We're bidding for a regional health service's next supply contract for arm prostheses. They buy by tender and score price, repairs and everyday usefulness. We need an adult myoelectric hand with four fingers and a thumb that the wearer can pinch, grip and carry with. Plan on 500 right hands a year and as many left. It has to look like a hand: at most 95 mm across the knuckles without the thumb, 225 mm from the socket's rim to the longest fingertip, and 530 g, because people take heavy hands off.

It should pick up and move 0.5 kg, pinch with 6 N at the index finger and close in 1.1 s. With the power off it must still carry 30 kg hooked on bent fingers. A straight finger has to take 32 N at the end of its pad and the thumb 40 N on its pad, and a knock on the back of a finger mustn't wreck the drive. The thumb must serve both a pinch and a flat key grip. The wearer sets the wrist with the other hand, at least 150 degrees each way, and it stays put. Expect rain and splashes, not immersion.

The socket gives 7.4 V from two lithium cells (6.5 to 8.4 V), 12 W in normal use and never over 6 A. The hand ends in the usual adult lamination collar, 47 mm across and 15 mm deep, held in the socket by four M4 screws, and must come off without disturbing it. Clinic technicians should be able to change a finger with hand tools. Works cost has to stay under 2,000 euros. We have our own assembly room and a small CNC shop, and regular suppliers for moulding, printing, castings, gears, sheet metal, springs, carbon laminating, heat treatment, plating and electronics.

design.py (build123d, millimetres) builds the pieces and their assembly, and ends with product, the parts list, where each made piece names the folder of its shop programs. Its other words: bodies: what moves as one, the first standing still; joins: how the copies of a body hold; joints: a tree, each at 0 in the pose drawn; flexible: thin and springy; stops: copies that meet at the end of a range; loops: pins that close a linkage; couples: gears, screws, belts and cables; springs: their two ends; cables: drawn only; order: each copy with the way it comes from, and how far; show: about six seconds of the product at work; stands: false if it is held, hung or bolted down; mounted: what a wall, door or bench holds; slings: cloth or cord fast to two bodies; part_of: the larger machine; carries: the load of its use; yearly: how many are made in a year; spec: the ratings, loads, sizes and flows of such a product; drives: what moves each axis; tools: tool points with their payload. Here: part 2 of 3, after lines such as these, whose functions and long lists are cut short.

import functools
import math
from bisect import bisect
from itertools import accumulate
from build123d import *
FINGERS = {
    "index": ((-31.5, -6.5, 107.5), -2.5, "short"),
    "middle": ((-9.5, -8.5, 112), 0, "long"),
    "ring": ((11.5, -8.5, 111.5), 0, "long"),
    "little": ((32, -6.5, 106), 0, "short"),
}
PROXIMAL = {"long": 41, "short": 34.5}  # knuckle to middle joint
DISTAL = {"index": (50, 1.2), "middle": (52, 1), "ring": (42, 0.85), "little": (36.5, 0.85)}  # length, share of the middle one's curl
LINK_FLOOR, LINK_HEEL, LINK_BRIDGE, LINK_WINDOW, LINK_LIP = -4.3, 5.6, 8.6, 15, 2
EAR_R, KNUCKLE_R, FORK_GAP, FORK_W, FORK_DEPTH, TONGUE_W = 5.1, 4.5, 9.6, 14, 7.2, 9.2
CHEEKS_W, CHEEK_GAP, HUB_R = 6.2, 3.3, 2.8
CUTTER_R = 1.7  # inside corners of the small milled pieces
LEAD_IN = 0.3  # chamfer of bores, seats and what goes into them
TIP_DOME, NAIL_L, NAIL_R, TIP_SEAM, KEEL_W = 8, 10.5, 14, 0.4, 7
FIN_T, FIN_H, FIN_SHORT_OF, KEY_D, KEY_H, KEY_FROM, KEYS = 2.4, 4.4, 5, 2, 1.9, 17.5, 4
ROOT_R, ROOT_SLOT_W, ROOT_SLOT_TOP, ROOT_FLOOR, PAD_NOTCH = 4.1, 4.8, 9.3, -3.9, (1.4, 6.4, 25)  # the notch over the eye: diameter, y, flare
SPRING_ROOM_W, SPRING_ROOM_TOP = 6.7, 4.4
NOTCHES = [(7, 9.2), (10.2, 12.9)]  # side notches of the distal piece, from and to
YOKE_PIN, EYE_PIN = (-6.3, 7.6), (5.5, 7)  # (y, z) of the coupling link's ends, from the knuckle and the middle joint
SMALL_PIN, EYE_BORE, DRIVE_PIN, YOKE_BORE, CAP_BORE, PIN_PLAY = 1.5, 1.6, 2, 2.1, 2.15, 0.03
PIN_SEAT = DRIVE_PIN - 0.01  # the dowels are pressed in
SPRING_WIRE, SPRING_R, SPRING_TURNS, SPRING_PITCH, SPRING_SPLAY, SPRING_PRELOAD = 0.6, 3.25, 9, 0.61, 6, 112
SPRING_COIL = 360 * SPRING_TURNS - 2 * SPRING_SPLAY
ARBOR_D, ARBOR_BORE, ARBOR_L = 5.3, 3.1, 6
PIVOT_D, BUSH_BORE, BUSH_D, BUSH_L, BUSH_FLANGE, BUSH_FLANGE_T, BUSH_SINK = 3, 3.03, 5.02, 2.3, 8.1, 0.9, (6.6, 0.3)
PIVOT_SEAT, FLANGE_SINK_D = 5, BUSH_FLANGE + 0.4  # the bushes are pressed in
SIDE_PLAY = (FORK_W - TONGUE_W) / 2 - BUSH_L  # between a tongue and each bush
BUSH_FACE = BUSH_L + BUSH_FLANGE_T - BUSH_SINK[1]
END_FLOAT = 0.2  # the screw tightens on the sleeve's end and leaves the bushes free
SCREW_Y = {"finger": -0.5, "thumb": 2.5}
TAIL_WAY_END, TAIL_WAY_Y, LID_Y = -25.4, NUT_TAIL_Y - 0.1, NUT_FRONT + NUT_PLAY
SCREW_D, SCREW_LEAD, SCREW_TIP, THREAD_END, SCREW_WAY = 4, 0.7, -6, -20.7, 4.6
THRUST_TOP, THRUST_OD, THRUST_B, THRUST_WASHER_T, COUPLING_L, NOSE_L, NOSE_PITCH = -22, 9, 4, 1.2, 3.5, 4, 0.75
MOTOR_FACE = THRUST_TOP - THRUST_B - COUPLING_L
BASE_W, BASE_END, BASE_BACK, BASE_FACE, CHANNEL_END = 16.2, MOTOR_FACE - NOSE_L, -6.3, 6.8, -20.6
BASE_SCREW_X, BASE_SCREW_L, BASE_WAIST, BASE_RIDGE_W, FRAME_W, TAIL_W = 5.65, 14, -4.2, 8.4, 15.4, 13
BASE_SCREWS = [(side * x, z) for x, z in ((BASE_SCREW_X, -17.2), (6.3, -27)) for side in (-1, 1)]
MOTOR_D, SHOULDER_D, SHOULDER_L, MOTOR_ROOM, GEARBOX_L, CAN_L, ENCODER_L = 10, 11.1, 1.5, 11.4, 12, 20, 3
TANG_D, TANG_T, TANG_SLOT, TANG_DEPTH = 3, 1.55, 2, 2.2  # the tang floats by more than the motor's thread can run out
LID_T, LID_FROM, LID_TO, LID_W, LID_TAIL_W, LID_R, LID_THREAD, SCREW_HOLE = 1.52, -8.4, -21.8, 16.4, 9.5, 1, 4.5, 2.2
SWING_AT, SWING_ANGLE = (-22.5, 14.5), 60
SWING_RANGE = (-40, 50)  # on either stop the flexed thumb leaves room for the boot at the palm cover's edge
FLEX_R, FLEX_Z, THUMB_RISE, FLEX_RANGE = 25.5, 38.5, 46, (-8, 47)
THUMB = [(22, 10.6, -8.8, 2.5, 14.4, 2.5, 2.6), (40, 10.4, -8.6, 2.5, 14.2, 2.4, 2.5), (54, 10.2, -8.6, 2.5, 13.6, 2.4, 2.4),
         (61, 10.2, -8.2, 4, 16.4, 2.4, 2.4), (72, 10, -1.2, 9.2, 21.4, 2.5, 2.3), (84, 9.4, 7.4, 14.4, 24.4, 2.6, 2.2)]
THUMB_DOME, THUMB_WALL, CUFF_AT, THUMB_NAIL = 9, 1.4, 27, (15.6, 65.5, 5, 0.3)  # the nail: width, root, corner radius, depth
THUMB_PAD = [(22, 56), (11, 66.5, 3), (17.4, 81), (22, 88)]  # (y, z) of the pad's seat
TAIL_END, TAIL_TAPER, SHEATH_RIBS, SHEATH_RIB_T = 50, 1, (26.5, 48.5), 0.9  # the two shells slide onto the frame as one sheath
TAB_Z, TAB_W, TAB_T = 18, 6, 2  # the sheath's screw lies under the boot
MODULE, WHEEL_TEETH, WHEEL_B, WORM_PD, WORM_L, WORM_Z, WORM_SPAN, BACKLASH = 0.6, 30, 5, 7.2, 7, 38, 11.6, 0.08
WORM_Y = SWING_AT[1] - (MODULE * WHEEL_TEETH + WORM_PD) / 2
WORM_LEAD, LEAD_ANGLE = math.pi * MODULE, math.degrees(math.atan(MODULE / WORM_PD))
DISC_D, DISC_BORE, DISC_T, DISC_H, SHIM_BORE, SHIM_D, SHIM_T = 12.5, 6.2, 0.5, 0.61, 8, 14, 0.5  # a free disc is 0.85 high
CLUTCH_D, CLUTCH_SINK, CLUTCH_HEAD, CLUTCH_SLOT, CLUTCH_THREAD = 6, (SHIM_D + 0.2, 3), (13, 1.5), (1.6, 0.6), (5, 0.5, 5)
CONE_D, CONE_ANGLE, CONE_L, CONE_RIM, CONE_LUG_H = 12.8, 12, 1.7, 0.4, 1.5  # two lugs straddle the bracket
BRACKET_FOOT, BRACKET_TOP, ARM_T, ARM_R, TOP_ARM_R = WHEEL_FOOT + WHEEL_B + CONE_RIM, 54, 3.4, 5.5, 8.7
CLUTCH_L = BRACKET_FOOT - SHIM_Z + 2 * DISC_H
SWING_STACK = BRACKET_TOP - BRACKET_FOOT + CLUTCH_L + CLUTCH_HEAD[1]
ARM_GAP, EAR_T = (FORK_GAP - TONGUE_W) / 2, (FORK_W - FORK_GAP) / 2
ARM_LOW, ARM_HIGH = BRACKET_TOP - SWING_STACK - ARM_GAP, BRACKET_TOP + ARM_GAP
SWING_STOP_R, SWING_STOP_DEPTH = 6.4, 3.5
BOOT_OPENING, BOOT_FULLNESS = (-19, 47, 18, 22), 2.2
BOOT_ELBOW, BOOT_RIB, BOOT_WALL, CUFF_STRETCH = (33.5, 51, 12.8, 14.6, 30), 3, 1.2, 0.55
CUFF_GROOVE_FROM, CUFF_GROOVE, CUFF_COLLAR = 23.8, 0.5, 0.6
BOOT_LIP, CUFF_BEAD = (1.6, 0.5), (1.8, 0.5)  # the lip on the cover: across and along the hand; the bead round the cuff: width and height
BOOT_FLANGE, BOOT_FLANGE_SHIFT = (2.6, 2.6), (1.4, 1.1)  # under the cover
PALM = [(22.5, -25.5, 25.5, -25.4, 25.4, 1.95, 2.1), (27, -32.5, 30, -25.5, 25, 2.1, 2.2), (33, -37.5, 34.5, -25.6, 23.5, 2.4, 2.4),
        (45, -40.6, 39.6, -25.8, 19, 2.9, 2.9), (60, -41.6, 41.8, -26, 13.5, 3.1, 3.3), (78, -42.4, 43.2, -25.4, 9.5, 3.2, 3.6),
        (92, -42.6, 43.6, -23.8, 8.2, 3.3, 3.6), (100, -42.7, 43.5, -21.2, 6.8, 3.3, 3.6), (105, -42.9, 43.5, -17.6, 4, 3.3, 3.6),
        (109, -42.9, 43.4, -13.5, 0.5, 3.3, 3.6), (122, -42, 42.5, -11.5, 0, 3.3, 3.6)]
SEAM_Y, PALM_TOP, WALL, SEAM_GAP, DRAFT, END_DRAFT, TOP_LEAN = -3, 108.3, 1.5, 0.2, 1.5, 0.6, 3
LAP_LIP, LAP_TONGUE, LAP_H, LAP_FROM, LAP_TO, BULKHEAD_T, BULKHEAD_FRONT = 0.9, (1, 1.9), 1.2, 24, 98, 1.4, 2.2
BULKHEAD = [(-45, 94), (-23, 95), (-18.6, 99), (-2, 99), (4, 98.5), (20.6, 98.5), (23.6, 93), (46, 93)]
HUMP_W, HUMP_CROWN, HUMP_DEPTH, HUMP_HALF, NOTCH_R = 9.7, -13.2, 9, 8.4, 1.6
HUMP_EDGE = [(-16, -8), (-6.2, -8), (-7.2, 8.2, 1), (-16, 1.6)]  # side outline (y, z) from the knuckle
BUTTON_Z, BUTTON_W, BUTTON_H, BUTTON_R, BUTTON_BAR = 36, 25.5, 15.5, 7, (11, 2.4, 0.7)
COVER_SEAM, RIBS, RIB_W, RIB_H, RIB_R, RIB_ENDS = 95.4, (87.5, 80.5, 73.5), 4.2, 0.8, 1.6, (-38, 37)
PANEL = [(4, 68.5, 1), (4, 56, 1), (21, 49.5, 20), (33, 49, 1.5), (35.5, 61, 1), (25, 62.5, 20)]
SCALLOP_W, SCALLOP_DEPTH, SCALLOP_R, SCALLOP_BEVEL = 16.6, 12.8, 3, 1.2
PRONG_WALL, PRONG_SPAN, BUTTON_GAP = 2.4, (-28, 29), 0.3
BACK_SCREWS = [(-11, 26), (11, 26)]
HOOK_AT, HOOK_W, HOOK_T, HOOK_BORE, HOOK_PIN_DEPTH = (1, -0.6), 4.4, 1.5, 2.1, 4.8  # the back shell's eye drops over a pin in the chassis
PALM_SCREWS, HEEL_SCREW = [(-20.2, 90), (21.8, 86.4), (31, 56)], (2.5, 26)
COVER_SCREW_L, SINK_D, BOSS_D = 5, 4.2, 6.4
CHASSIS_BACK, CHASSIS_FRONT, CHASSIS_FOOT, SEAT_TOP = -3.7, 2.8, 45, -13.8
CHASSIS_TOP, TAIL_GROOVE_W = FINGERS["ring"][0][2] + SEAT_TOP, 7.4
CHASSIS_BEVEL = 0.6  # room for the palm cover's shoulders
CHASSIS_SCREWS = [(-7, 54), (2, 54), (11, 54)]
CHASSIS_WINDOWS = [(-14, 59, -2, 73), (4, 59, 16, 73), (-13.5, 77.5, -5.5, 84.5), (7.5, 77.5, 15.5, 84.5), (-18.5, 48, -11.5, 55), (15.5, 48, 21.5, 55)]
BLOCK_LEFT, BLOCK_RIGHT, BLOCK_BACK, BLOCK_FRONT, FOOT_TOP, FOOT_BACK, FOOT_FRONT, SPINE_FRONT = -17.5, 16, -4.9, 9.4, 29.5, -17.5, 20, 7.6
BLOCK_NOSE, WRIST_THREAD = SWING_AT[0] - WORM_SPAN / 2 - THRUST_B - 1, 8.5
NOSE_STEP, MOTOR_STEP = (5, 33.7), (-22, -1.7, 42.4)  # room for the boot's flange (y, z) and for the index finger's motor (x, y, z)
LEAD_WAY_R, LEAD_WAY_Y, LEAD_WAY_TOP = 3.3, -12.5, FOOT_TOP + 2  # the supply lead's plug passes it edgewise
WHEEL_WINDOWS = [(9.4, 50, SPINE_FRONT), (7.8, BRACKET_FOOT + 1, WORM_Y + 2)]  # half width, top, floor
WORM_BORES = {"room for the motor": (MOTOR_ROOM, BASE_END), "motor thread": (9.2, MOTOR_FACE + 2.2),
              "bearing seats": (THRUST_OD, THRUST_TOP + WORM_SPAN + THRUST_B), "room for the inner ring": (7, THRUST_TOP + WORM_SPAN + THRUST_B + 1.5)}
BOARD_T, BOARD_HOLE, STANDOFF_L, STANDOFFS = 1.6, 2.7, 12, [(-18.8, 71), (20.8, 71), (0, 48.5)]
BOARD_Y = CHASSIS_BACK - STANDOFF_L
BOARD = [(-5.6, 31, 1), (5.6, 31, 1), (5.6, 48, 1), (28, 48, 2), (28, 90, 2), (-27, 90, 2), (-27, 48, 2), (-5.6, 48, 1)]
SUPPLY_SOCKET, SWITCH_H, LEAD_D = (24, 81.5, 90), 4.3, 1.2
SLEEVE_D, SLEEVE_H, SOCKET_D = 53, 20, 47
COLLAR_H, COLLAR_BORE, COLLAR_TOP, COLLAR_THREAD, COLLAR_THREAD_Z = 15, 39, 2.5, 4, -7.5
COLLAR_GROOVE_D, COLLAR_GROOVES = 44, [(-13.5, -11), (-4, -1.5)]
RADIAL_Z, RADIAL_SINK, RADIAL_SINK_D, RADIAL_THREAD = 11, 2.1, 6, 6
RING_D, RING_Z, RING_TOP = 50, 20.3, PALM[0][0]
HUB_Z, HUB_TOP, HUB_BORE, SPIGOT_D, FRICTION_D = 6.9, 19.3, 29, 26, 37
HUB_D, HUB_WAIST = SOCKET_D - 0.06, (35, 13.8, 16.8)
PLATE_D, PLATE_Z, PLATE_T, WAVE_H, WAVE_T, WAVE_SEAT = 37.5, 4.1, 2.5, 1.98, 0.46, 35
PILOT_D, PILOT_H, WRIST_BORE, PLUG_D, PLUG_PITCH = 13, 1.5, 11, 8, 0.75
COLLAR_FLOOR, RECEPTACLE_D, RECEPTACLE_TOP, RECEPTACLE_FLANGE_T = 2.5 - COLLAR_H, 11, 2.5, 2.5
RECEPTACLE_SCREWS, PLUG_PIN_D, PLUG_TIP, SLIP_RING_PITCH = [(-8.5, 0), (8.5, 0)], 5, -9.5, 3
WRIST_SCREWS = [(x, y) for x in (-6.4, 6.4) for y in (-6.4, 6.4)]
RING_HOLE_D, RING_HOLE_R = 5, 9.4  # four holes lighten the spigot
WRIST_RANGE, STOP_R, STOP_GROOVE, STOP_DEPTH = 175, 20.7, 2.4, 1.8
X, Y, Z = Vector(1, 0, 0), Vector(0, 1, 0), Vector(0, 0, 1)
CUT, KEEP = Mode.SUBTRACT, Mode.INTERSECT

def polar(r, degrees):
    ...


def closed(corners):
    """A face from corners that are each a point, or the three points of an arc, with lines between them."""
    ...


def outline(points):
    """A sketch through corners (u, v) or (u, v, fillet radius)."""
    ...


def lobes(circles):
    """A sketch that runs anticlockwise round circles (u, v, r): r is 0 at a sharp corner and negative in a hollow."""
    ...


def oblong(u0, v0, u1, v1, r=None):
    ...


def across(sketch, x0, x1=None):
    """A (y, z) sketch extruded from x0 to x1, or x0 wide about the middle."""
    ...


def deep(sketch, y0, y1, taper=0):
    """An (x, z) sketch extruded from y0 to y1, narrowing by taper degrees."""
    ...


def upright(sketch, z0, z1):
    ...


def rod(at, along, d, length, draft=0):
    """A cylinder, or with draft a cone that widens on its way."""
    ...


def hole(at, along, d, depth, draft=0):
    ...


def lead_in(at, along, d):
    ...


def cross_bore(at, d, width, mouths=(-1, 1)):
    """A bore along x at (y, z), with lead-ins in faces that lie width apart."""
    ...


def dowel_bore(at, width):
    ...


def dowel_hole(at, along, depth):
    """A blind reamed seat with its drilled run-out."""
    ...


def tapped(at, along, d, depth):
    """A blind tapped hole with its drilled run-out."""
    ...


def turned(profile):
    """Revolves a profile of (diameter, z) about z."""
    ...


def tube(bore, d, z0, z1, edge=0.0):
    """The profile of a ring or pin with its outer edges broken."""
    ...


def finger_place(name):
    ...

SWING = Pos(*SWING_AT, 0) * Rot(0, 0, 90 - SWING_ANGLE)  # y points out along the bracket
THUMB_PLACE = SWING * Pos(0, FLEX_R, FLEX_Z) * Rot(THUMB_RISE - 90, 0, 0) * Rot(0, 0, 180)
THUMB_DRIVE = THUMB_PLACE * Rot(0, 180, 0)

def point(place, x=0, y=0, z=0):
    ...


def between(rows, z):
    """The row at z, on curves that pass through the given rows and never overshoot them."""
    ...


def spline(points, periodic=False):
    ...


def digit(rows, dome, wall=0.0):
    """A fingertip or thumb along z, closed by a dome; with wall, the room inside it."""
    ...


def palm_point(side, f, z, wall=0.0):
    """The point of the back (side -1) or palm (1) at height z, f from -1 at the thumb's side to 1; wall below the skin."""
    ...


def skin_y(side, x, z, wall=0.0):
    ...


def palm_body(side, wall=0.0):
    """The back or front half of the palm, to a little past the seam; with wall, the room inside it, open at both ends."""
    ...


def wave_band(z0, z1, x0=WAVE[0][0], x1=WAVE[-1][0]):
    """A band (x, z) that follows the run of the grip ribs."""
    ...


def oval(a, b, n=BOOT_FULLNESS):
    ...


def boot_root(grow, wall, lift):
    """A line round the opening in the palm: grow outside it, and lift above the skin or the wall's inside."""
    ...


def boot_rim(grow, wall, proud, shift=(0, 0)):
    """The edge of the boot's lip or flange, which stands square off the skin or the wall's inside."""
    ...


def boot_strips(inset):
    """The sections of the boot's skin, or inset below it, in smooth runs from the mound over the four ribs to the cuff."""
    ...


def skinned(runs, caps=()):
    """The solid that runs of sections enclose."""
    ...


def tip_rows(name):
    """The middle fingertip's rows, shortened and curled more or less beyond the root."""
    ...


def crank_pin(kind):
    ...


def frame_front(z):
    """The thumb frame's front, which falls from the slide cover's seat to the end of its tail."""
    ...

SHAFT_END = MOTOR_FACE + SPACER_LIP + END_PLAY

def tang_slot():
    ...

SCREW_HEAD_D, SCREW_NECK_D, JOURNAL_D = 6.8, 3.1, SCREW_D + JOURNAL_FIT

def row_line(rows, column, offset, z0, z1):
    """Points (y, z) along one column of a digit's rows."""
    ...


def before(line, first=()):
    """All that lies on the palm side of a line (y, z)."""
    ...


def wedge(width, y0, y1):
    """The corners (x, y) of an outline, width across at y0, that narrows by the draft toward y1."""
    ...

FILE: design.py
def root_slot():
    """Room for the spring and the coupling link's eye; its lower part opens on the back."""
    side = outline([(10, -8), (10, ROOT_SLOT_TOP + 0.1), (ROOT_FLOOR, ROOT_SLOT_TOP - 0.2), (ROOT_FLOOR, 0.9), (-7, 0.7), (-7, -7)])
    coils = outline([(10, -7), (10, SPRING_ROOM_TOP + 0.25), (ROOT_FLOOR, SPRING_ROOM_TOP), (ROOT_FLOOR, -7)])
    slot, room = (across(view, 10) & upright(outline(wedge(width, 10, -8)), -10, 20) for view, width in ((side, ROOT_SLOT_W + 0.2), (coils, SPRING_ROOM_W)))
    return slot + room


@functools.cache
def fingertip(name):
    """The distal piece and its pad as one."""
    rows, length = tip_rows(name), DISTAL[name][0]
    tongue = lobes([(0, 0, ROOT_R), (EYE_PIN[0], EYE_PIN[1] - 0.5, 2.4), (8, 12, 0), (-7, 12, 0), (-7, -0.8, 0), (-4, -1.1, 0)])
    full = across(outline([(-9, 6), (0, 5.8), (12, 10), (40, 10), (40, 70), (-9, 70)]), 30)
    heels = deep(oblong(-FORK_GAP / 2, -LINK_LIP, FORK_GAP / 2, ROOT_R, CUTTER_R), 0, -7)
    cheeks = upright(outline(wedge(TONGUE_W, 0, 12) + wedge(TONGUE_W, 0, -12)[2:0:-1]), -10, 20)
    root = Vector(0, between(rows, length - NAIL_L)[2] + 0.4, length - NAIL_L)
    along = (Vector(0, rows[-1][3] - 2, length) - root).normalized()
    nail = upright(oblong(-10, -10, 10, rows[-1][3] - 1), root.Z, length + 1) - rod(root + along.cross(X) * NAIL_R - along * 20, along, 2 * NAIL_R, 60)
    with BuildPart() as tip:
        add(digit(rows, TIP_DOME))
        add(full + ((across(tongue, 20) + heels) & cheeks), mode=KEEP)
        add([root_slot(), nail], mode=CUT)
        hole((0, PAD_NOTCH[1], ROOT_SLOT_TOP), Y, PAD_NOTCH[0], 2.5, PAD_NOTCH[2])
        for k, (z0, z1) in enumerate(NOTCHES):
            for side in (-1, 1):
                notch = outline([(-7, z0 - 0.1), (-0.3, z0 + (0.1 if k else 1)), (-0.3, z1 - 0.1), (-7, z1 + 0.1)])
                add(across(notch, side * 4.3, side * 9) - cheeks, mode=CUT)
    return tip.part


def keel(name):
    """The groove in the distal piece that keys the pad."""
    floor = row_line(tip_rows(name), 2, 2, 12, DISTAL[name][0] - TIP_DOME)
    return across(before(floor, [(60, 11)]), 20) & upright(outline(wedge(KEEL_W + 0.4, 20, -6)), 0, 60)


def fin(name):
    end = DISTAL[name][0] - FIN_SHORT_OF
    blade = across(outline([(-6, 8), (20, 8), (20, end), (-6, end + 0.5)]), 10) & upright(outline(wedge(FIN_T, -6, 20)), 0, 60)
    return blade - across(before(row_line(tip_rows(name), 3, FIN_H, 7, end + 1)), 10)


def pad_keys(name):
    """The cross holes (y, z) of the fin."""
    pitch = (DISTAL[name][0] - TIP_DOME - KEY_FROM) / (KEYS - 1)
    return [(between(tip_rows(name), z)[3] + KEY_H, z) for z in (KEY_FROM + k * pitch for k in range(KEYS))]


@functools.cache
def pad_room(name):
    """What the soft pad takes of a fingertip: the palm side and the keel, round the fin."""
    return across(before(row_line(tip_rows(name), 3, TIP_SEAM, 14.5, DISTAL[name][0] + 1), [(60, 9), (11, 9)]), 30) + keel(name) - fin(name)


def distal_moulding(name):
    with BuildPart() as moulding:
        add(fingertip(name))
        add(pad_room(name), mode=CUT)
    return moulding.part


def distal_piece(name):
    with BuildPart() as piece:
        add(distal_moulding(name))
        hole((-10, 0, 0), X, PIVOT_D, 20)
        hole((-10, *EYE_PIN), X, SMALL_PIN, 20)
        for at in pad_keys(name):
            hole((-FIN_T, *at), X, KEY_D, 2 * FIN_T)
    return piece.part


def fingertip_pad(name):
    with BuildPart() as pad:
        add(fingertip(name))
        add(pad_room(name), mode=KEEP)
        add([rod((-FIN_T, *at), X, KEY_D, 2 * FIN_T) for at in pad_keys(name)])
    return pad.part


def make_index_fingertip():
    return distal_piece("index")


def make_middle_fingertip():
    return distal_piece("middle")


def make_ring_fingertip():
    return distal_piece("ring")


def make_little_fingertip():
    return distal_piece("little")


def make_index_finger_pad():
    return fingertip_pad("index")


def make_middle_finger_pad():
    return fingertip_pad("middle")


def make_ring_finger_pad():
    return fingertip_pad("ring")


def make_little_finger_pad():
    return fingertip_pad("little")


def spring_leg(side):
    """Root and tip of the spring's lower (-1) or upper (1) leg, which bears on the floor of its link."""
    c, s = polar(1, SPRING_SPLAY)
    root = Vector(-side * SPRING_PITCH * SPRING_COIL / 720, -SPRING_R * c, -side * SPRING_R * s)
    floor = (ROOT_FLOOR if side > 0 else LINK_FLOOR) + SPRING_WIRE / 2 * c
    return root, root + Vector(0, -s, side * c) * ((root.Y - floor) / s)


def make_return_spring():
    (a, lower), (b, upper) = spring_leg(-1), spring_leg(1)
    with BuildPart() as spring:
        with BuildSketch():
            SlotCenterPoint((0, SPRING_R), (a.X + 0.02, SPRING_R), SPRING_WIRE + 0.02)
        revolve(axis=Axis.X)
        add([rod(root, tip - root, SPRING_WIRE, (tip - root).length) for root, tip in ((a, lower), (b, upper))])
    return spring.part


SPRING_ARBOR = tube(ARBOR_BORE, ARBOR_D, -ARBOR_L / 2, ARBOR_L / 2, LEAD_IN)


def make_spring_arbor():
    with BuildPart() as arbor:
        turned(SPRING_ARBOR)
    return arbor.part


# ---- Thumb
def thumb_crank():
    return point(SWING.inverse() * THUMB_DRIVE, 0, *crank_pin("thumb"))


def make_thumb_bracket():
    half, r, crank = TONGUE_W / 2, 3.5, thumb_crank()
    with BuildPart() as bracket:
        add(across(lobes([(-half, BRACKET_FOOT, 0), (10, BRACKET_FOOT - 4, -4), (FLEX_R, FLEX_Z, r), (crank.Y, crank.Z, 2.3),
                          (13.4, crank.Z + 6.2, -4.1), (SWING_STOP_R + 2.4, BRACKET_TOP, 0), (-half, BRACKET_TOP, 0)]), TONGUE_W))
        add(upright(lobes([(0, crank.Y - 2.5, CHEEK_GAP / 2), (0, 40, CHEEK_GAP / 2)]), 0, 60), mode=CUT)
        cross_bore((FLEX_R, FLEX_Z), PIVOT_D, TONGUE_W)
        dowel_bore((crank.Y, crank.Z), TONGUE_W)
        hole((0, 0, 0), Z, PIVOT_D, 60)
        lead_in((0, 0, BRACKET_TOP), -Z, PIVOT_D)
        tapped((0, 0, BRACKET_FOOT), Z, CLUTCH_THREAD[0], CLUTCH_THREAD[2] + 1)
        dowel_hole((0, SWING_STOP_R, BRACKET_TOP), -Z, SWING_STOP_DEPTH)
    return bracket.part


def cone_d(below):
    """The clutch cone's diameter below the wheel's top face."""
    return CONE_D - 2 * below * math.tan(math.radians(CONE_ANGLE))


CONE_END, CONE_BORE = -CONE_RIM - CONE_L, CLUTCH_THREAD[0] + PIN_PLAY
CLUTCH_CONE = [(CONE_BORE, CONE_END), (cone_d(CONE_L), CONE_END), (CONE_D, -CONE_RIM), (CONE_D, CONE_LUG_H), (CONE_BORE, CONE_LUG_H)]


def make_clutch_cone():
    """Origin on the face that the clutch screw clamps to the bracket."""
    half = TONGUE_W / 2 + PIN_PLAY
    with BuildPart() as cone:
        turned(CLUTCH_CONE)
        add(upright(oblong(-half, -CONE_D, half, CONE_D), 0, CONE_LUG_H), mode=CUT)
    return cone.part


def clutch_profile():
    (head, thick), (d, pitch, length), shank, relief = CLUTCH_HEAD, CLUTCH_THREAD, CLUTCH_D - 0.04, (4.3, 1.1)
    return [(BUSH_BORE, length), (d - 2 * LEAD_IN, length), (d, length - LEAD_IN), (d, relief[1]), relief, (relief[0], 0), (d, 0), (d, CONE_END),
            (shank, CONE_END), (shank, -CLUTCH_L), (head, -CLUTCH_L), (head, -CLUTCH_L - thick), (BUSH_BORE, -CLUTCH_L - thick)]


def make_clutch_screw():
    """A hollow shoulder screw; origin level with the bracket's foot. Its shoulder clamps the cone, and its head carries the disc springs."""
    (width, depth), foot = CLUTCH_SLOT, -CLUTCH_L - CLUTCH_HEAD[1]
    with BuildPart() as screw:
        turned(clutch_profile())
        add(across(oblong(-width / 2, foot - 1, width / 2, foot + depth), 20), mode=CUT)
    return screw.part


def make_worm_wheel():
    """Right-hand helical teeth, with a gap toward the worm at mid height."""
    # The teeth are hobbed straight through and run in on the worm, in place of a throat
    pitch = MODULE * WHEEL_TEETH / 2
    base, twist = polar(pitch, 20)[0], math.degrees(WHEEL_B * MODULE / WORM_PD / pitch)

    def involute(r):
        angle = math.acos(min(base / r, 1))
        return math.degrees(math.tan(angle) - angle)

    def flank(tooth, side, radii):
        half = math.degrees((WORM_LEAD / 2 - BACKLASH) / 2 / pitch) + involute(pitch)
        return [Vector(*polar(r, (tooth + 0.5) * 360 / WHEEL_TEETH + SWING_ANGLE - twist / 2 + side * (half - involute(r)))) for r in radii]

    root, radii, corners = [pitch - 1.25 * MODULE], [base, pitch, pitch + MODULE], []
    for k in range(WHEEL_TEETH):
        corners += [flank(k, -1, root), flank(k, -1, radii), flank(k, 1, radii[::-1]), flank(k, 1, root)]
    with BuildPart() as wheel:
        add(Solid.extrude_linear_with_rotation(closed(corners), (0, 0, 0), Z * WHEEL_B, twist))
        hole((0, 0, 0), Z, cone_d(WHEEL_B), WHEEL_B, CONE_ANGLE)
        hole((0, 0, 0), Z, *CLUTCH_SINK)
    return wheel.part


WORM_MID, WORM_NOSE = THRUST_TOP + WORM_SPAN / 2, THRUST_TOP + WORM_SPAN
WORM_OD, WORM_ROOT = WORM_PD + 2 * MODULE, WORM_PD - 2.5 * MODULE
WORM_DRIVE = Pos(SWING_AT[0] + WORM_MID, WORM_Y, WORM_Z) * Rot(0, -90, 0)
WORM_TIP, WORM_COLLAR = WORM_NOSE + THRUST_B, 5.2
WORM = [(0, WORM_TIP), (SCREW_D - 0.6, WORM_TIP), (JOURNAL_D, WORM_TIP - 0.3), (JOURNAL_D, WORM_NOSE), (WORM_COLLAR, WORM_NOSE), (WORM_COLLAR, WORM_MID + WORM_L / 2),
        (WORM_OD, WORM_MID + WORM_L / 2), (WORM_OD, WORM_MID - WORM_L / 2), (WORM_COLLAR, WORM_MID - WORM_L / 2), (WORM_COLLAR, THRUST_TOP),
        (JOURNAL_D, THRUST_TOP), (JOURNAL_D, SHAFT_END + 0.3), (SCREW_D - 0.6, SHAFT_END), (0, SHAFT_END)]


def worm_gap(d):
    return WORM_LEAD / 2 + (d - WORM_PD) * math.tan(math.radians(20))


def make_worm():
    """One right-hand start, with a crest toward +y at its middle."""
    groove = Plane.XZ * outline([(d / 2, side * worm_gap(d) / 2) for d, side in ((WORM_ROOT, 1), (WORM_ROOT, -1), (WORM_OD + 0.3, -1), (WORM_OD + 0.3, 1))])
    turn = Solid.sweep(groove, Wire([Edge.make_helix(WORM_LEAD, WORM_LEAD, WORM_PD / 2)]), is_frenet=True)
    with BuildPart() as worm:
        turned(WORM)
        for k in range(-3, 3):
            add(Pos(0, 0, WORM_MID + (k + 0.25) * WORM_LEAD) * turn, mode=CUT)
        tang_slot()
    return worm.part


def thumb_pad_room(shift=0.0):
    return across(outline([(p[0] - shift, *p[1:]) for p in THUMB_PAD] + [(50, THUMB_PAD[-1][1]), (50, THUMB_PAD[0][1])]), 40)


@functools.cache
def thumb_body(wall=0.0):
    return digit(THUMB, THUMB_DOME, wall)


def thumb_front(offset=TIP_SEAM):
    return across(before(row_line(THUMB, 3, offset, THUMB[0][0] - 2, THUMB[-1][0] + 1)), 40)


def sheath_rib(z0, z1, y0, y1):
    """A cross rib from its edge at y0 out to the thumb's skin."""
    more = abs(y1 - y0) * math.tan(math.radians(END_DRAFT))
    return across(outline([(y0, z0), (y1, z0 - more), (y1, z1 + more), (y0, z1)]), 30)


@functools.cache
def sheath():
    """The thumb with the collar and the groove that hold the boot's cuff; the groove widens from the seam by the draft."""
    mouth, seam, more = THUMB[0][0], THUMB[0][3] + TIP_SEAM, 15 * math.tan(math.radians(END_DRAFT))
    low, high = ([(seam + y, z + out * more * bool(y)) for y in (-15, 0, 15)] for z, out in ((CUFF_GROOVE_FROM, -1), (CUFF_AT + 0.1, 1)))
    with BuildPart() as thumb:
        add(thumb_body())
        add(thumb_body(-CUFF_COLLAR) & across(oblong(-20, mouth, 20, CUFF_GROOVE_FROM + 1), 30))
        add(across(outline(low + high[::-1]), 30) - thumb_body(CUFF_GROOVE), mode=CUT)
    return thumb.part


def make_thumb_back_shell():
    mouth, half, z = THUMB[0][0], TAB_W / 2, SHEATH_RIBS[1]
    ribs = [sheath_rib(mouth - 2, mouth + THUMB_WALL, -EAR_R, -10), sheath_rib(z, z + SHEATH_RIB_T, TAIL_TAPER - EAR_R - 0.1, -10)]
    width, root, r, depth = THUMB_NAIL
    nail = deep(outline([(-width / 2, root, r), (width / 2, root, r), (width / 2, THUMB[-1][0] - 2, 7), (-width / 2, THUMB[-1][0] - 2, 7)]), -12, 14)
    with BuildPart() as shell:
        add(sheath())
        add([thumb_body(THUMB_WALL).cut(*ribs), thumb_front()], mode=CUT)
        add(nail - thumb_body(depth), mode=CUT)
        add(deep(outline([(-half, TAB_Z - half, 2.5), (half, TAB_Z - half, 2.5), (half, mouth + 0.5), (-half, mouth + 0.5)]), -EAR_R, -EAR_R - TAB_T, 1))
        hole((0, 0, TAB_Z), -Y, 2.4, 10)
    return shell.part


def padded_thumb_front():
    """The front shell and its pad as one."""
    ribs = [sheath_rib(z, z + SHEATH_RIB_T, frame_front(z) - 1.5, 16) - upright(outline(wedge(TAIL_W + 0.4, frame_front(z) - 3, frame_front(z) + 0.15)), 0, 60)
            for z in SHEATH_RIBS]
    with BuildPart() as front:
        add(sheath())
        add(thumb_body(THUMB_WALL).cut(thumb_pad_room(1.8), *ribs), mode=CUT)
        add(thumb_front(), mode=KEEP)
    return front.part


def make_thumb_front_shell():
    with BuildPart() as shell:
        add(padded_thumb_front())
        add(thumb_pad_room(), mode=CUT)
    return shell.part


def make_thumb_pad():
    with BuildPart() as pad:
        add(thumb_body())
        add(thumb_pad_room(), mode=KEEP)
    return pad.part


def boot_runs():
    """The boot's outside, from the flange and the lip that grip the palm cover's edge to the cuff, and its inside."""
    outside, inside = boot_strips(0), boot_strips(BOOT_WALL)
    flange = [*(boot_rim(BOOT_FLANGE, WALL, proud, BOOT_FLANGE_SHIFT) for proud in (-0.8, 0)), boot_root(0, WALL, 0), boot_root(0, 0, 0),
              boot_rim(BOOT_LIP, 0, 0), outside[0][0]]
    return [list(pair) for pair in zip(flange, flange[1:])] + outside, [[boot_root(-BOOT_WALL, WALL, -1.3), inside[0][0]]] + inside


def make_thumb_boot():
    outside, inside = boot_runs()
    with BuildPart() as boot:
        add(skinned(outside + inside + [[outside[0][0], inside[0][0]], [outside[-1][-1], inside[-1][-1]]]))
    return boot.part


# ---- Covers of the palm
def above_wrist(side):
    """The room of the back (-1) or front (1) covers; their ends at the wrist lean by the draft, and the back's top rises toward the humps."""
    reach, rise = polar(40, END_DRAFT)
    top = PALM_TOP + reach * math.tan(math.radians(TOP_LEAN)) * (side < 0)
    return across(outline([(SEAM_Y, RING_TOP + 0.05), (SEAM_Y + side * reach, RING_TOP + 0.05 + rise), (SEAM_Y + side * reach, top), (SEAM_Y, PALM_TOP)]), 160)


def stadium(width, height):
    return lobes([(side * (width - height) / 2, BUTTON_Z, height / 2) for side in (-1, 1)])


def button_outline(grow=0.0):
    half, high = BUTTON_W / 2 + grow, BUTTON_H / 2 + grow
    return oblong(-half, BUTTON_Z - high, half, BUTTON_Z + high, BUTTON_R + grow)


def screw_sink(x, y, z, side):
    """Clearance hole and sink of a cover screw whose head bears at y."""
    return [rod((x, y, z), Y * side, SINK_D, 15, 1), rod((x, y - side * 2.2, z), Y * side, 2.4, 3)]


def hump_span(name):
    return -HUMP_W - 5 * (name == "index"), HUMP_W + 5 * (name == "little")


def back_limit():
    """What the back shell keeps of its loft: the back of the hand, and the four humps with round notches between them."""
    foot, top, parts = PALM_TOP - NOTCH_R / 2, PALM[-1][0], []
    xs = [knuckle[0] for knuckle, *_ in FINGERS.values()]
    for name in FINGERS:
        parts.append(finger_place(name) * across(outline(HUMP_EDGE), *hump_span(name)))
    notches = [deep(outline([(a + HUMP_HALF, foot, NOTCH_R), (b - HUMP_HALF, foot, NOTCH_R), (b - HUMP_HALF + 0.6, top), (a + HUMP_HALF - 0.6, top)]), -30, 0)
               for a, b in zip(xs, xs[1:])]
    return above_wrist(-1).fuse(*parts).cut(*notches)


def back_sinks():
    return [cut for x, z in BACK_SCREWS for cut in screw_sink(x, FOOT_BACK - 2, z, -1)]


HOOK_Z, HOOK_LIFT = CHASSIS_TOP - 0.1, 6 - HOOK_PIN_DEPTH  # at the root; the draft lifts the eye clear of the chassis


def seam_strip(side, outer, inner, z0, z1):
    """A strip (x, z) along a side seam, between two depths below the skin."""
    a, b = ([Vector(palm_point(1, side, z, wall).X, z) for z in (z0 + (z1 - z0) * k / 60 for k in range(61))] for wall in (outer, inner))
    strip = Face(Wire([spline(a), Edge.make_line(a[-1], b[-1]), spline(b[::-1]), Edge.make_line(b[0], a[0])]))
    return strip if strip.normal_at().Z > 0 else -strip


def side_rebates():
    return [deep(seam_strip(side, LAP_LIP, PRONG_WALL, RING_TOP, LAP_TO + HOOK_LIFT + SEAM_GAP), SEAM_Y, SEAM_Y + LAP_H + SEAM_GAP) for side in (-1, 1)]

def tongue_root(side):
    """It thickens the back shell's wall under the tongue, and runs out into it with draft."""
    return Solid.make_loft([Plane.XZ.offset(-y) * seam_strip(side, LAP_LIP, LAP_TONGUE[1] + more, LAP_FROM - more, LAP_TO + more).outer_wire()
                            for y, more in ((SEAM_Y + 2, 0.05), (SEAM_Y - 14, 0.25))], True)


def bulkhead():
    """It rests on the backs of the four knuckle bases and reaches between them over the chassis' edge."""
    line = [Vector(*p) for p in BULKHEAD]
    normals = [Z.cross(b - a).normalized() for a, b in zip(line, line[1:])]
    mitres = [(a + b) / (1 + a.dot(b)) * (BULKHEAD_T / 2) for a, b in zip(normals[:1] + normals, normals + normals[-1:])]
    low, high = ([[p + mitre * side] for p, mitre in zip(line, mitres)] for side in (-1, 1))
    half, waist = FORK_W / 2 + 0.1, SCREW_Y["finger"] + BASE_WAIST
    room = upright(outline([(-half, waist), (half, waist), (half + 0.25, waist + 20), (-half - 0.25, waist + 20)]), -25, 0)
    reach = palm_body(-1, WALL / 2) & above_wrist(-1)
    reach += deep(oblong(FINGERS["index"][0][0], 85, FINGERS["little"][0][0], PALM_TOP), SEAM_Y - 1, CHASSIS_FRONT)
    return deep(closed(low + high[::-1]), -24, BULKHEAD_FRONT, END_DRAFT).cut(*(finger_place(name) * room for name in FINGERS)) & reach


def back_moulding():
    x = HOOK_AT[0]
    bosses = [rod((u, FOOT_BACK, z), -Y, BOSS_D, 10, 1) for u, z in BACK_SCREWS]
    motor = finger_place("little") * deep(oblong(0, MOTOR_END - HOOK_LIFT, MOTOR_D / 2 + 0.2, BASE_END, 1.5), 6, -12, END_DRAFT)  # room for its end
    with BuildPart() as shell:
        add(palm_body(-1))
        add(back_limit(), mode=KEEP)
        add(palm_body(-1, WALL).cut(*bosses, tongue_root(-1), tongue_root(1) - motor), mode=CUT)
        add([deep(button_outline(0.3), -30, -20, 1), *back_sinks()], mode=CUT)
        add(deep(oblong(x - HOOK_W / 2, HOOK_Z, x + HOOK_W / 2, HOOK_Z + HOOK_T), skin_y(-1, x, HOOK_Z + HOOK_T / 2, WALL / 2), BULKHEAD_FRONT, END_DRAFT))
        add(bulkhead())
        add([deep(seam_strip(side, *LAP_TONGUE, LAP_FROM, LAP_TO), SEAM_Y, SEAM_Y + LAP_H) - motor for side in (-1, 1)])
    return shell.part


def make_back_shell():
    with BuildPart() as shell:
        add(back_moulding())
        hole((*HOOK_AT, CHASSIS_TOP), Z, HOOK_BORE, 2 * HOOK_T)
    return shell.part


def make_button():
    (width, height, proud), y = BUTTON_BAR, skin_y(-1, 0, BUTTON_Z)
    flange = deep(oblong(-BUTTON_W / 2 - 2, BUTTON_Z - 4, BUTTON_W / 2 + 2, BUTTON_Z + BUTTON_H / 2 + 2, 4), -30, -15)
    bar = deep(stadium(width, height), y + 1.5, y - proud)
    with BuildPart() as button:
        add(palm_body(-1) & deep(button_outline(), -30, -15))
        add(palm_body(-1, WALL) & flange)
        add(palm_body(-1, WALL + 1), mode=CUT)
        add(bar.fillet(0.6, bar.faces().sort_by(Axis.Y)[0].edges()))
        add(rod((0, BOARD_Y - BOARD_T - SWITCH_H - BUTTON_GAP, BUTTON_Z), -Y, 3.5, 2.9, 2))  # stem over the switch
    return button.part


LUG_T = 1
SINK_FLOOR = CHASSIS_FRONT + 2 * LUG_T


def boot_opening():
    x, z, a, b = BOOT_OPENING
    return deep(Face(Wire([spline([Vector(x + u, z + v) for u, v in oval(a, b)], True)])), SEAM_Y + 1, 30)


def palm_sinks():
    return [*screw_sink(HEEL_SCREW[0], FOOT_FRONT + 2, HEEL_SCREW[1], 1), *(cut for x, z in PALM_SCREWS for cut in screw_sink(x, SINK_FLOOR, z, 1))]


def make_palm_cover():
    bosses = [rod((x, CHASSIS_FRONT + LUG_T * (k < 2), z), Y, BOSS_D, 20, 1) for k, (x, z) in enumerate(PALM_SCREWS)]
    bosses.append(rod((HEEL_SCREW[0], FOOT_FRONT, HEEL_SCREW[1]), Y, BOSS_D, 10, 1))
    ribs = [wave_band(z - RIB_W / 2, z + RIB_W / 2, *RIB_ENDS) for z in RIBS]
    lap = deep(wave_band(COVER_SEAM - LAP_H, 130), -10, 40).cut(*bosses[:2])
    with BuildPart() as cover:
        add(palm_body(1))
        add(deep(wave_band(0, COVER_SEAM), SEAM_Y + SEAM_GAP, 40) & above_wrist(1), mode=KEEP)
        add([palm_body(1, -RIB_H) & deep(rib.fillet_2d(RIB_R, rib.vertices()), 0, 30) for rib in ribs])
        add(palm_body(1, -RIB_H / 2) & deep(outline(PANEL), 0, 30))
        add(palm_body(1, WALL).cut(*bosses), mode=CUT)
        add(palm_body(1, LAP_LIP) & lap, mode=CUT)
        add([boot_opening(), *palm_sinks(), *side_rebates()], mode=CUT)
    return cover.part


def scallop(name):
    """Room for a finger in the knuckle cover, with a bevel round its foot."""
    (x, y, z), half, flare = FINGERS[name][0], SCALLOP_W / 2, 3
    start = skin_y(1, x - math.copysign(half - SCALLOP_R, x), z - SCALLOP_DEPTH) - y - SCALLOP_BEVEL
    room = deep(oblong(-half, -SCALLOP_DEPTH, half, 20, SCALLOP_R), 16, 2, 1)
    bevel = deep(oblong(-half - flare, -SCALLOP_DEPTH - flare, half + flare, 20, SCALLOP_R + flare), start + flare, start - 0.5, 45)
    return [finger_place(name) * cut for cut in (room, bevel)]


def boss_rooms(floor):
    """Room in the knuckle cover's tongue for the palm cover's two upper bosses."""
    return [rod((x, floor, z), Y, BOSS_D + SEAM_GAP, 20, 1) for x, z in PALM_SCREWS[:2]]


def make_knuckle_cover():
    band = deep(wave_band(COVER_SEAM + SEAM_GAP - LAP_H, 130), SEAM_Y + SEAM_GAP, 40)
    lugs = [lobes([(x, z, 2.7), (x, z + 5, 1.2)]) for x, z in PALM_SCREWS[:2]]
    with BuildPart() as cover:
        add(palm_body(1))
        add(band, mode=KEEP)
        add(palm_body(1, LAP_TONGUE[1]) - deep(oblong(PRONG_SPAN[0], 70, PRONG_SPAN[1], 120), 15, -6, 3), mode=CUT)
        add(chassis_plate(0.15), mode=CUT)
        for place in base_screws():  # room over their tips
            hole(place.position, Y, 1.8, BASE_SCREW_L + 0.5)
        add(palm_body(1, PRONG_WALL).cut(*(deep(lug, CHASSIS_FRONT, 20) for lug in lugs)), mode=CUT)
        add(deep(wave_band(80, COVER_SEAM + SEAM_GAP), SEAM_Y, 40) - palm_body(1, LAP_TONGUE[0]), mode=CUT)
        add([*side_rebates(), *boss_rooms(CHASSIS_FRONT + LUG_T)], mode=CUT)
        add([deep(lug, CHASSIS_FRONT, CHASSIS_FRONT + LUG_T) for lug in lugs])  # lugs under the palm cover's screws
        for name in FINGERS:
            add(scallop(name), mode=CUT)
        for x, z in PALM_SCREWS[:2]:
            hole((x, 0, z), Y, 2.4, 5)
    return cover.part


# ---- Chassis and wrist
def base_screws():
    return [finger_place(name) * Pos(x, SCREW_Y["finger"] + BASE_WAIST, z) for name in FINGERS for x, z in BASE_SCREWS]


def seat_reach(name):
    """Where a finger's seat ends; those of the outer two run on under their motors."""
    return -70 if name in ("index", "little") else BASE_END - 3


def chassis_threads():
    return {2: PALM_SCREWS + [(p.position.X, p.position.Z) for p in base_screws()], 2.5: STANDOFFS, 3: CHASSIS_SCREWS}


def seat_outline(name, grow=0.0):
    half = BASE_W / 2 + 0.05 + grow
    return oblong(-half, seat_reach(name) - grow, half, 0, 2.1 + grow)


def chassis_outline():
    index, little = (FINGERS[name][0][2] + SEAT_TOP for name in ("index", "little"))
    return outline([(-22, CHASSIS_FOOT, 2), (24, CHASSIS_FOOT, 2), (35, 53, 3), (35, 58, 3), (27, 62, 3), (27, 68, 3), (40.1, 73, 3), (40.1, little, 2), (23, little, 2.1),
                    (20, CHASSIS_TOP, 1), (-18, CHASSIS_TOP, 1), (-22, index, 2.1), (-38.1, index - 0.4, 2), (-38.3, 75, 3), (-22, 68, 4)])


def chassis_plate(grow=0.0):
    plate = deep(Face(chassis_outline().outer_wire().offset_2d(grow)) if grow else chassis_outline(), CHASSIS_BACK, CHASSIS_FRONT)
    return plate.chamfer(CHASSIS_BEVEL, None, plate.faces().sort_by(Axis.Y)[-1].edges())


def make_chassis():
    y, half = SCREW_Y["finger"], TAIL_GROOVE_W / 2
    with BuildPart() as chassis:
        add(chassis_plate())
        for name, (knuckle, *_) in FINGERS.items():
            mouth = CHASSIS_BACK - knuckle[1]
            add(finger_place(name) * deep(seat_outline(name), y + BASE_FACE, -10), mode=CUT)
            add(finger_place(name) * deep(seat_outline(name, LEAD_IN), mouth, mouth + 2 * LEAD_IN, 45), mode=CUT)
            add(finger_place(name) * deep(oblong(-half, TAIL_WAY_END, half, 0, CUTTER_R), y + LID_Y, -10), mode=CUT)  # guide of the nut's tail
        add([deep(oblong(*window, 2.5), -10, 10) for window in CHASSIS_WINDOWS], mode=CUT)
        for d, places in chassis_threads().items():
            for x, z in places:
                hole((x, 10, z), -Y, d, 20)
        dowel_hole((*HOOK_AT, CHASSIS_TOP), -Z, HOOK_PIN_DEPTH)
    return chassis.part


SWING_STOPS = [180 - SWING_ANGLE - end for end in SWING_RANGE[::-1]]  # ends of the stop pin's slot, in degrees from x


def make_wrist_block():
    (x, y), back, front = SWING_AT, BLOCK_BACK, BLOCK_FRONT
    nose, low, high = BLOCK_NOSE, ARM_LOW, ARM_HIGH
    tongue, r = HEEL_SCREW[0], 3.3
    top_arm = lobes([(x, y, TOP_ARM_R), (x - ARM_R, CHASSIS_FRONT, 0), (BLOCK_RIGHT, CHASSIS_FRONT, 0), (BLOCK_RIGHT, SPINE_FRONT, 0), (x + TOP_ARM_R + r, SPINE_FRONT + r, -r)])
    with BuildPart() as block:
        add(upright(oblong(BLOCK_LEFT, back, BLOCK_RIGHT, front), RING_TOP, CHASSIS_FOOT))
        add(upright(outline([(BLOCK_LEFT, back), (-14, FOOT_BACK, 1), (14, FOOT_BACK, 1), (BLOCK_RIGHT, back), (BLOCK_RIGHT, front), (tongue + 3, front, r),
                             (tongue + 3, FOOT_FRONT), (tongue - 3, FOOT_FRONT), (tongue - 3, front, r), (BLOCK_LEFT, front)]), RING_TOP, FOOT_TOP))
        add(upright(oblong(nose, back, BLOCK_LEFT, SPINE_FRONT), low - ARM_T, CHASSIS_FOOT))  # the worm's barrel
        add(upright(top_arm, CHASSIS_FOOT, high) & upright(oblong(nose, back, BLOCK_RIGHT, SPINE_FRONT), CHASSIS_FOOT, high))  # the spine
        add(upright(lobes([(x, y, ARM_R), (x - ARM_R, CHASSIS_FRONT, 0), (0, CHASSIS_FRONT, 0), (0, front, 0), (x + ARM_R + r, front + r, -r)]), low - ARM_T, low))
        add(upright(top_arm, high, high + ARM_T))
        add(upright(oblong(nose - 5, NOSE_STEP[0], x - ARM_R, 20, 2.05), RING_TOP, NOSE_STEP[1]), mode=CUT)
        add(upright(oblong(nose - 5, -20, *MOTOR_STEP[:2], r), MOTOR_STEP[2], 50), mode=CUT)
        with BuildSketch(Plane((x, y, high))):
            SlotArc(Edge.make_circle(SWING_STOP_R, start_angle=SWING_STOPS[0], end_angle=SWING_STOPS[1]), STOP_GROOVE)
        extrude(amount=ARM_T, mode=CUT)
        lead_in((BLOCK_RIGHT, WORM_Y, WORM_Z), -X, MOTOR_ROOM)
        for d, end in (*WORM_BORES.values(), (MOTOR_D, MOTOR_FACE + 1)):
            hole(point(WORM_DRIVE, z=end), X, d, 60)
        for half, top, floor in WHEEL_WINDOWS:
            add(deep(oblong(x - half, low, x + half, top, 2.05), floor, 30), mode=CUT)
        hole((x, y, 0), Z, PIVOT_SEAT, 70)
        for z, out in ((low - EAR_T, -Z), (high + EAR_T, Z)):
            hole((x, y, z), out, FLANGE_SINK_D, 15)
            lead_in((x, y, z), -out, PIVOT_SEAT)
        hole((0, 0, RING_TOP), Z, PILOT_D, PILOT_H + 0.5)
        lead_in((0, 0, RING_TOP), Z, PILOT_D)
        add(upright(lobes([(0, 0, LEAD_WAY_R), (0, LEAD_WAY_Y, LEAD_WAY_R)]), RING_TOP, LEAD_WAY_TOP), mode=CUT)  # way for the supply lead
        for sx, sy in WRIST_SCREWS:
            tapped((sx, sy, RING_TOP), Z, 3, WRIST_THREAD)
        for sx, sz in CHASSIS_SCREWS:
            hole((sx, 0, sz), Y, 3.4, 10)
        for sx, sz in BACK_SCREWS:
            tapped((sx, FOOT_BACK, sz), Y, 2, COVER_SCREW_L)
        tapped((tongue, FOOT_FRONT, HEEL_SCREW[1]), -Y, 2, COVER_SCREW_L)
    return block.part


WRIST_RING = [(WRIST_BORE, RING_TOP + PILOT_H), (PILOT_D - 0.65, RING_TOP + PILOT_H), (PILOT_D - 0.05, RING_TOP + PILOT_H - 0.3), (PILOT_D - 0.05, RING_TOP),
              (RING_D - 0.6, RING_TOP), (RING_D, RING_TOP - 0.3), (RING_D, RING_Z), (SPIGOT_D - 0.1, RING_Z),
              (SPIGOT_D - 0.1, PLATE_Z + PLATE_T + 0.5), (SPIGOT_D - 1.1, PLATE_Z + PLATE_T), (WRIST_BORE, PLATE_Z + PLATE_T)]
FRICTION_RING = [(SPIGOT_D, RING_Z), (FRICTION_D, RING_Z), (FRICTION_D, HUB_TOP), (HUB_BORE + 0.04, HUB_TOP), (HUB_BORE + 0.04, 10.5), (HUB_BORE - 0.6, 10), (SPIGOT_D, 10)]
WAVE_TOP = PLATE_Z + PLATE_T + WAVE_H + WAVE_T  # two washers lie in each other: 196 N, and 1 N m of friction
FLANGE_SEAT = [(FRICTION_D + 0.6, SLEEVE_H), (FRICTION_D + 0.6, HUB_TOP), (HUB_BORE, HUB_TOP)]
SPRING_SEAT = [(WAVE_SEAT, HUB_Z), (WAVE_SEAT, WAVE_TOP), (HUB_BORE, WAVE_TOP)]
WRIST_HUB = [*tube(0, HUB_D, HUB_Z, SLEEVE_H, 0.4)[1:5], *FLANGE_SEAT, *SPRING_SEAT[::-1]]
WRIST_SLEEVE = [*tube(RECEPTACLE_D, SOCKET_D, -COLLAR_H, 0, 0.5)[:3], (SOCKET_D, 0), *tube(0, SLEEVE_D, 0, SLEEVE_H, 0.5)[1:5],
                (SOCKET_D + 2 * LEAD_IN, SLEEVE_H), (SOCKET_D, SLEEVE_H - LEAD_IN), (SOCKET_D, COLLAR_TOP), (COLLAR_BORE, COLLAR_TOP),
                (COLLAR_BORE, COLLAR_FLOOR), (RECEPTACLE_D + 2 * LEAD_IN, COLLAR_FLOOR), (RECEPTACLE_D, COLLAR_FLOOR - LEAD_IN)]
WRIST_PLATE = tube(PLUG_D, PLATE_D, PLATE_Z, PLATE_Z + PLATE_T, 0.3)
RADIALS = [X, Y, -X, -Y]


def make_wrist_ring():
    with BuildPart() as ring:
        turned(WRIST_RING)
        with Locations(*WRIST_SCREWS):
            Hole(1.7)
        hole((0, STOP_R, 0), Z, PIN_SEAT, 30)
        with PolarLocations(RING_HOLE_R, len(RADIALS)):
            Hole(RING_HOLE_D / 2)
    return ring.part


def make_friction_ring():
    with BuildPart() as ring:
        turned(FRICTION_RING)
    return ring.part


STOP_SWEEP = WRIST_RANGE - math.degrees((STOP_GROOVE - DRIVE_PIN) / 2 / STOP_R)


def make_wrist_hub():
    with BuildPart() as hub:
        turned(WRIST_HUB)
        add(ring(tube(HUB_WAIST[0], SLEEVE_D, *HUB_WAIST[1:])), mode=CUT)
        with BuildSketch(Plane.XY.offset(SLEEVE_H)):  # the stop pin runs in this groove
            SlotArc(Edge.make_circle(STOP_R, start_angle=90 - STOP_SWEEP, end_angle=90 + STOP_SWEEP), STOP_GROOVE)
        extrude(amount=-STOP_DEPTH, mode=CUT)
        for out in RADIALS:
            tapped(out * SOCKET_D / 2 + Z * RADIAL_Z, -out, 3, RADIAL_THREAD)
    return hub.part


def make_wrist_sleeve():
    with BuildPart() as sleeve:
        turned(WRIST_SLEEVE)
        for groove in COLLAR_GROOVES:
            add(ring(tube(COLLAR_GROOVE_D, SLEEVE_D, *groove)), mode=CUT)
        for out in RADIALS:
            hole(Z * COLLAR_THREAD_Z, out, COLLAR_THREAD, SLEEVE_D)
            with Locations(Plane(out * SLEEVE_D / 2 + Z * RADIAL_Z, z_dir=out)):
                CounterBoreHole(1.7, RADIAL_SINK_D / 2, RADIAL_SINK, 5)
        for x, y in RECEPTACLE_SCREWS:
            hole((x, y, COLLAR_FLOOR), -Z, 2, COLLAR_H)
    return sleeve.part


def make_wrist_plate():
    with BuildPart() as plate:
        turned(WRIST_PLATE)
        with Locations(*WRIST_SCREWS):
            Hole(1.7)
    return plate.part


def make_main_board():
    with BuildPart() as board:
        extrude(outline(BOARD), BOARD_T)
        with Locations(*STANDOFFS):
            Hole(BOARD_HOLE / 2)
    return board.part


# ---- Bought parts
def ring(profile):
    with BuildPart() as piece:
        turned(profile)
    return piece.part


def cap_screw(d, length):
    """ISO 4762."""
    head, key = {2: (3.8, 1.5), 2.5: (4.5, 2), 3: (5.5, 2.5)}[d]
    with BuildPart() as screw:
        turned([(0, -length), (0.76 * d, -length), (d, 0.12 * d - length), (d, 0), (head, 0), (head, 0.9 * d), (head - 0.16 * d, d), (0, d)])
        with BuildSketch(Plane.XY.offset(d)):
            RegularPolygon(key / 2, 6, major_radius=False)
        extrude(amount=-0.55 * d, mode=CUT)
    return screw.part


def pin(d, length):
    """ISO 8734."""
    return ring(tube(0, d, 0, length, d / 10))


def make_thrust_bearing_outer():
    """The housing washer, with the ring of caged balls under it."""
    bore, low, high = SCREW_D + 0.2, THRUST_WASHER_T, THRUST_B - THRUST_WASHER_T
    return ring([(bore, low), (THRUST_OD - 0.6, low), (THRUST_OD - 0.6, high), (THRUST_OD, high), (THRUST_OD, THRUST_B - 0.2), (THRUST_OD - 0.4, THRUST_B), (bore, THRUST_B)])


def make_disc_spring():
    """As fitted, with its inner edge on z = 0."""
    return ring([(DISC_BORE, 0), (DISC_D, DISC_H - DISC_T), (DISC_D, DISC_H), (DISC_BORE, DISC_T)])


MOTOR_END = MOTOR_FACE - GEARBOX_L - CAN_L - ENCODER_L


def make_gear_motor():
    can, r = MOTOR_FACE - GEARBOX_L, MOTOR_D - 0.6
    return ring([(0, MOTOR_FACE - 5), (TANG_D + 0.04, MOTOR_FACE - 5), (TANG_D + 0.04, MOTOR_FACE), (8.8, MOTOR_FACE), (MOTOR_D, MOTOR_FACE - 0.6),
                 (MOTOR_D, BASE_END), (SHOULDER_D, BASE_END), (SHOULDER_D, BASE_END - SHOULDER_L), (MOTOR_D, BASE_END - SHOULDER_L),
                 (MOTOR_D, can), (r, can), (r, can - 0.5), (MOTOR_D, can - 0.5),
                 (MOTOR_D, MOTOR_END + ENCODER_L), (r, MOTOR_END + ENCODER_L), (r, MOTOR_END + 0.8), (r - 1.6, MOTOR_END), (0, MOTOR_END)])


def make_motor_shaft():
    with BuildPart() as shaft:
        turned(tube(0, TANG_D, MOTOR_FACE - 4.95, SHAFT_END + TANG_DEPTH - 0.2))
        for side in (-1, 1):
            add(across(oblong(side * TANG_T / 2, SHAFT_END - 0.2, side * 5, 0), 10), mode=CUT)
    return shaft.part


def make_standoff():
    with BuildPart() as standoff:
        with BuildSketch():
            RegularPolygon(2.5, 6, major_radius=False, rotation=30)
        extrude(amount=STANDOFF_L)
        add(rod((0, 0, 0), -Z, 2.5, 6))
        hole((0, 0, STANDOFF_L), -Z, 2.5, 5)
    return standoff.part


def make_wave_washer():
    rise = (WAVE_H - WAVE_T) / 2
    rims = [spline([Vector(*polar(d / 2, a), rise + polar(rise, 3 * a)[0]) for a in range(0, 360, 10)], True) for d in (27.6, 34.4)]
    with BuildPart() as washer:
        extrude(Face.make_surface_from_curves(*rims), WAVE_T, dir=Z)
    return washer.part


def make_wrist_plug():
    """It is screwed into the plate from the hand's side, so that its lead needn't pass the thread."""
    top, tip, d = PLATE_Z + PLATE_T, PLUG_TIP, PLUG_PIN_D
    bands = [p for z in (tip + SLIP_RING_PITCH * k for k in (1, 2, 3)) for p in ((d, z - 0.3), (d - 0.4, z - 0.3), (d - 0.4, z + 0.3), (d, z + 0.3))]
    return ring([(0, tip), (d - 1, tip), (d, tip + 0.5), *bands, (d, PLATE_Z), (PLUG_D, PLATE_Z), (PLUG_D, top), (10, top), (10, PLATE_Z + 6), (0, PLATE_Z + 6)])


def make_wrist_receptacle():
    """Four sprung contacts bear on the plug's rings; the arm's lead plugs into the keyed socket in its foot."""
    d, bore, top = RECEPTACLE_D - 0.05, PLUG_PIN_D + 0.6, RECEPTACLE_TOP
    contacts = [p for z in (PLUG_TIP + SLIP_RING_PITCH * (k + 0.5) for k in (3, 2, 1, 0)) for p in ((bore, z + 0.6), (PLUG_PIN_D - 0.04, z), (bore, z - 0.6))]
    with BuildPart() as receptacle:
        add(upright(lobes([(*at, d / 2 - 1) for at in RECEPTACLE_SCREWS]), COLLAR_FLOOR, COLLAR_FLOOR + RECEPTACLE_FLANGE_T))
        with Locations(*RECEPTACLE_SCREWS):
            Hole(SCREW_HOLE / 2)
        turned(tube(0, d, -COLLAR_H, top, LEAD_IN))
        add(ring([(0, top), (bore + 1.6, top), (bore, top - 0.8), *contacts, (bore, PLUG_TIP - 0.5), (0, PLUG_TIP - 0.5)]), mode=CUT)
        add(upright(outline([(-4.2, -1.8), (4.2, -1.8), (4.2, 0.8), (3.2, 1.8), (-3.2, 1.8), (-4.2, 0.8)]), -COLLAR_H, PLUG_TIP - 1.5), mode=CUT)
    return receptacle.part


def make_motor_connector():
    """A side-entry header with its keyed plug; the lead leaves toward -y."""
    with BuildPart() as connector:
        add(upright(oblong(-4, -2.6, 4, 1.7), 0, 2.9))
        add(upright(oblong(-3.5, -4.6, 3.5, -2.6), 0.2, 2.7))
    return connector.part


def make_supply_connector():
    with BuildPart() as connector:
        add(upright(oblong(-6.3, -3, 6.3, 2), 0, 2))
        add(upright(oblong(-5, -4.6, 5, -3), 0.2, 1.9))
    return connector.part


def make_tactile_switch():
    with BuildPart() as switch:
        add(upright(oblong(-3, -3, 3, 3), 0, 3.45))
        add(rod((0, 0, 0), Z, 3.5, SWITCH_H))
    return switch.part


# ---- Where the copies stand. Drives are numbered 1 to 4 from the index, 5 is the thumb's flexion and 6 its swing.
HAND = Pos(0, 0, COLLAR_H)  # the hand's sizes start at the socket's rim
IN_BRACKET, IN_THUMB, IN_FRAME, IN_WORM = (HAND * place for place in (SWING, THUMB_PLACE, THUMB_DRIVE, WORM_DRIVE))
KNUCKLES = [HAND * finger_place(name) for name in FINGERS]
SIZES = [size for *_, size in FINGERS.values()]
MIDDLE_JOINTS = [place * Pos(0, 0, PROXIMAL[size]) for place, size in zip(KNUCKLES, SIZES)]
LONG, SHORT = ([place for place, size in zip(KNUCKLES, SIZES) if size == wanted] for wanted in PROXIMAL)
CRANKS = [(place, "finger") for place in KNUCKLES] + [(IN_FRAME, "thumb")]
DRIVES = [place * Pos(0, SCREW_Y[kind], 0) for place, kind in CRANKS] + [IN_WORM]
ALONG_X, TO_BACK, TO_PALM, OVER = Rot(0, 90, 0), Rot(90, 0, 0), Rot(-90, 0, 0), Rot(180, 0, 0)
# Pivots 1 to 4 are the knuckles, 5 to 8 the middle joints, 9 and 10 the thumb's: (place with z along the axis, width of the tongue)
PIVOTS = [(place * ALONG_X, TONGUE_W) for place in KNUCKLES + MIDDLE_JOINTS + [IN_THUMB]]
PIVOTS.append((HAND * Pos(*SWING_AT, BRACKET_TOP - SWING_STACK / 2), SWING_STACK))
BUSHES = [place * side * Pos(0, 0, width / 2 + SIDE_PLAY) for place, width in PIVOTS for side in (Rot(0, 0, 35), OVER * Rot(0, 0, 35))]
HEADS = [place * Pos(0, 0, BUSH_FACE + END_FLOAT / 2) for place in BUSHES]
THRUST_BEARINGS = [place * Pos(0, 0, THRUST_TOP - THRUST_B) for place in DRIVES[:5]]
WORM_BEARINGS = [IN_WORM * Pos(0, 0, z) for z in (THRUST_TOP - THRUST_B, WORM_NOSE)]
ON_BOARD = HAND * Pos(0, BOARD_Y - BOARD_T, 0) * TO_BACK
LID = IN_FRAME * Pos(0, frame_front(0) + LID_T, 0)
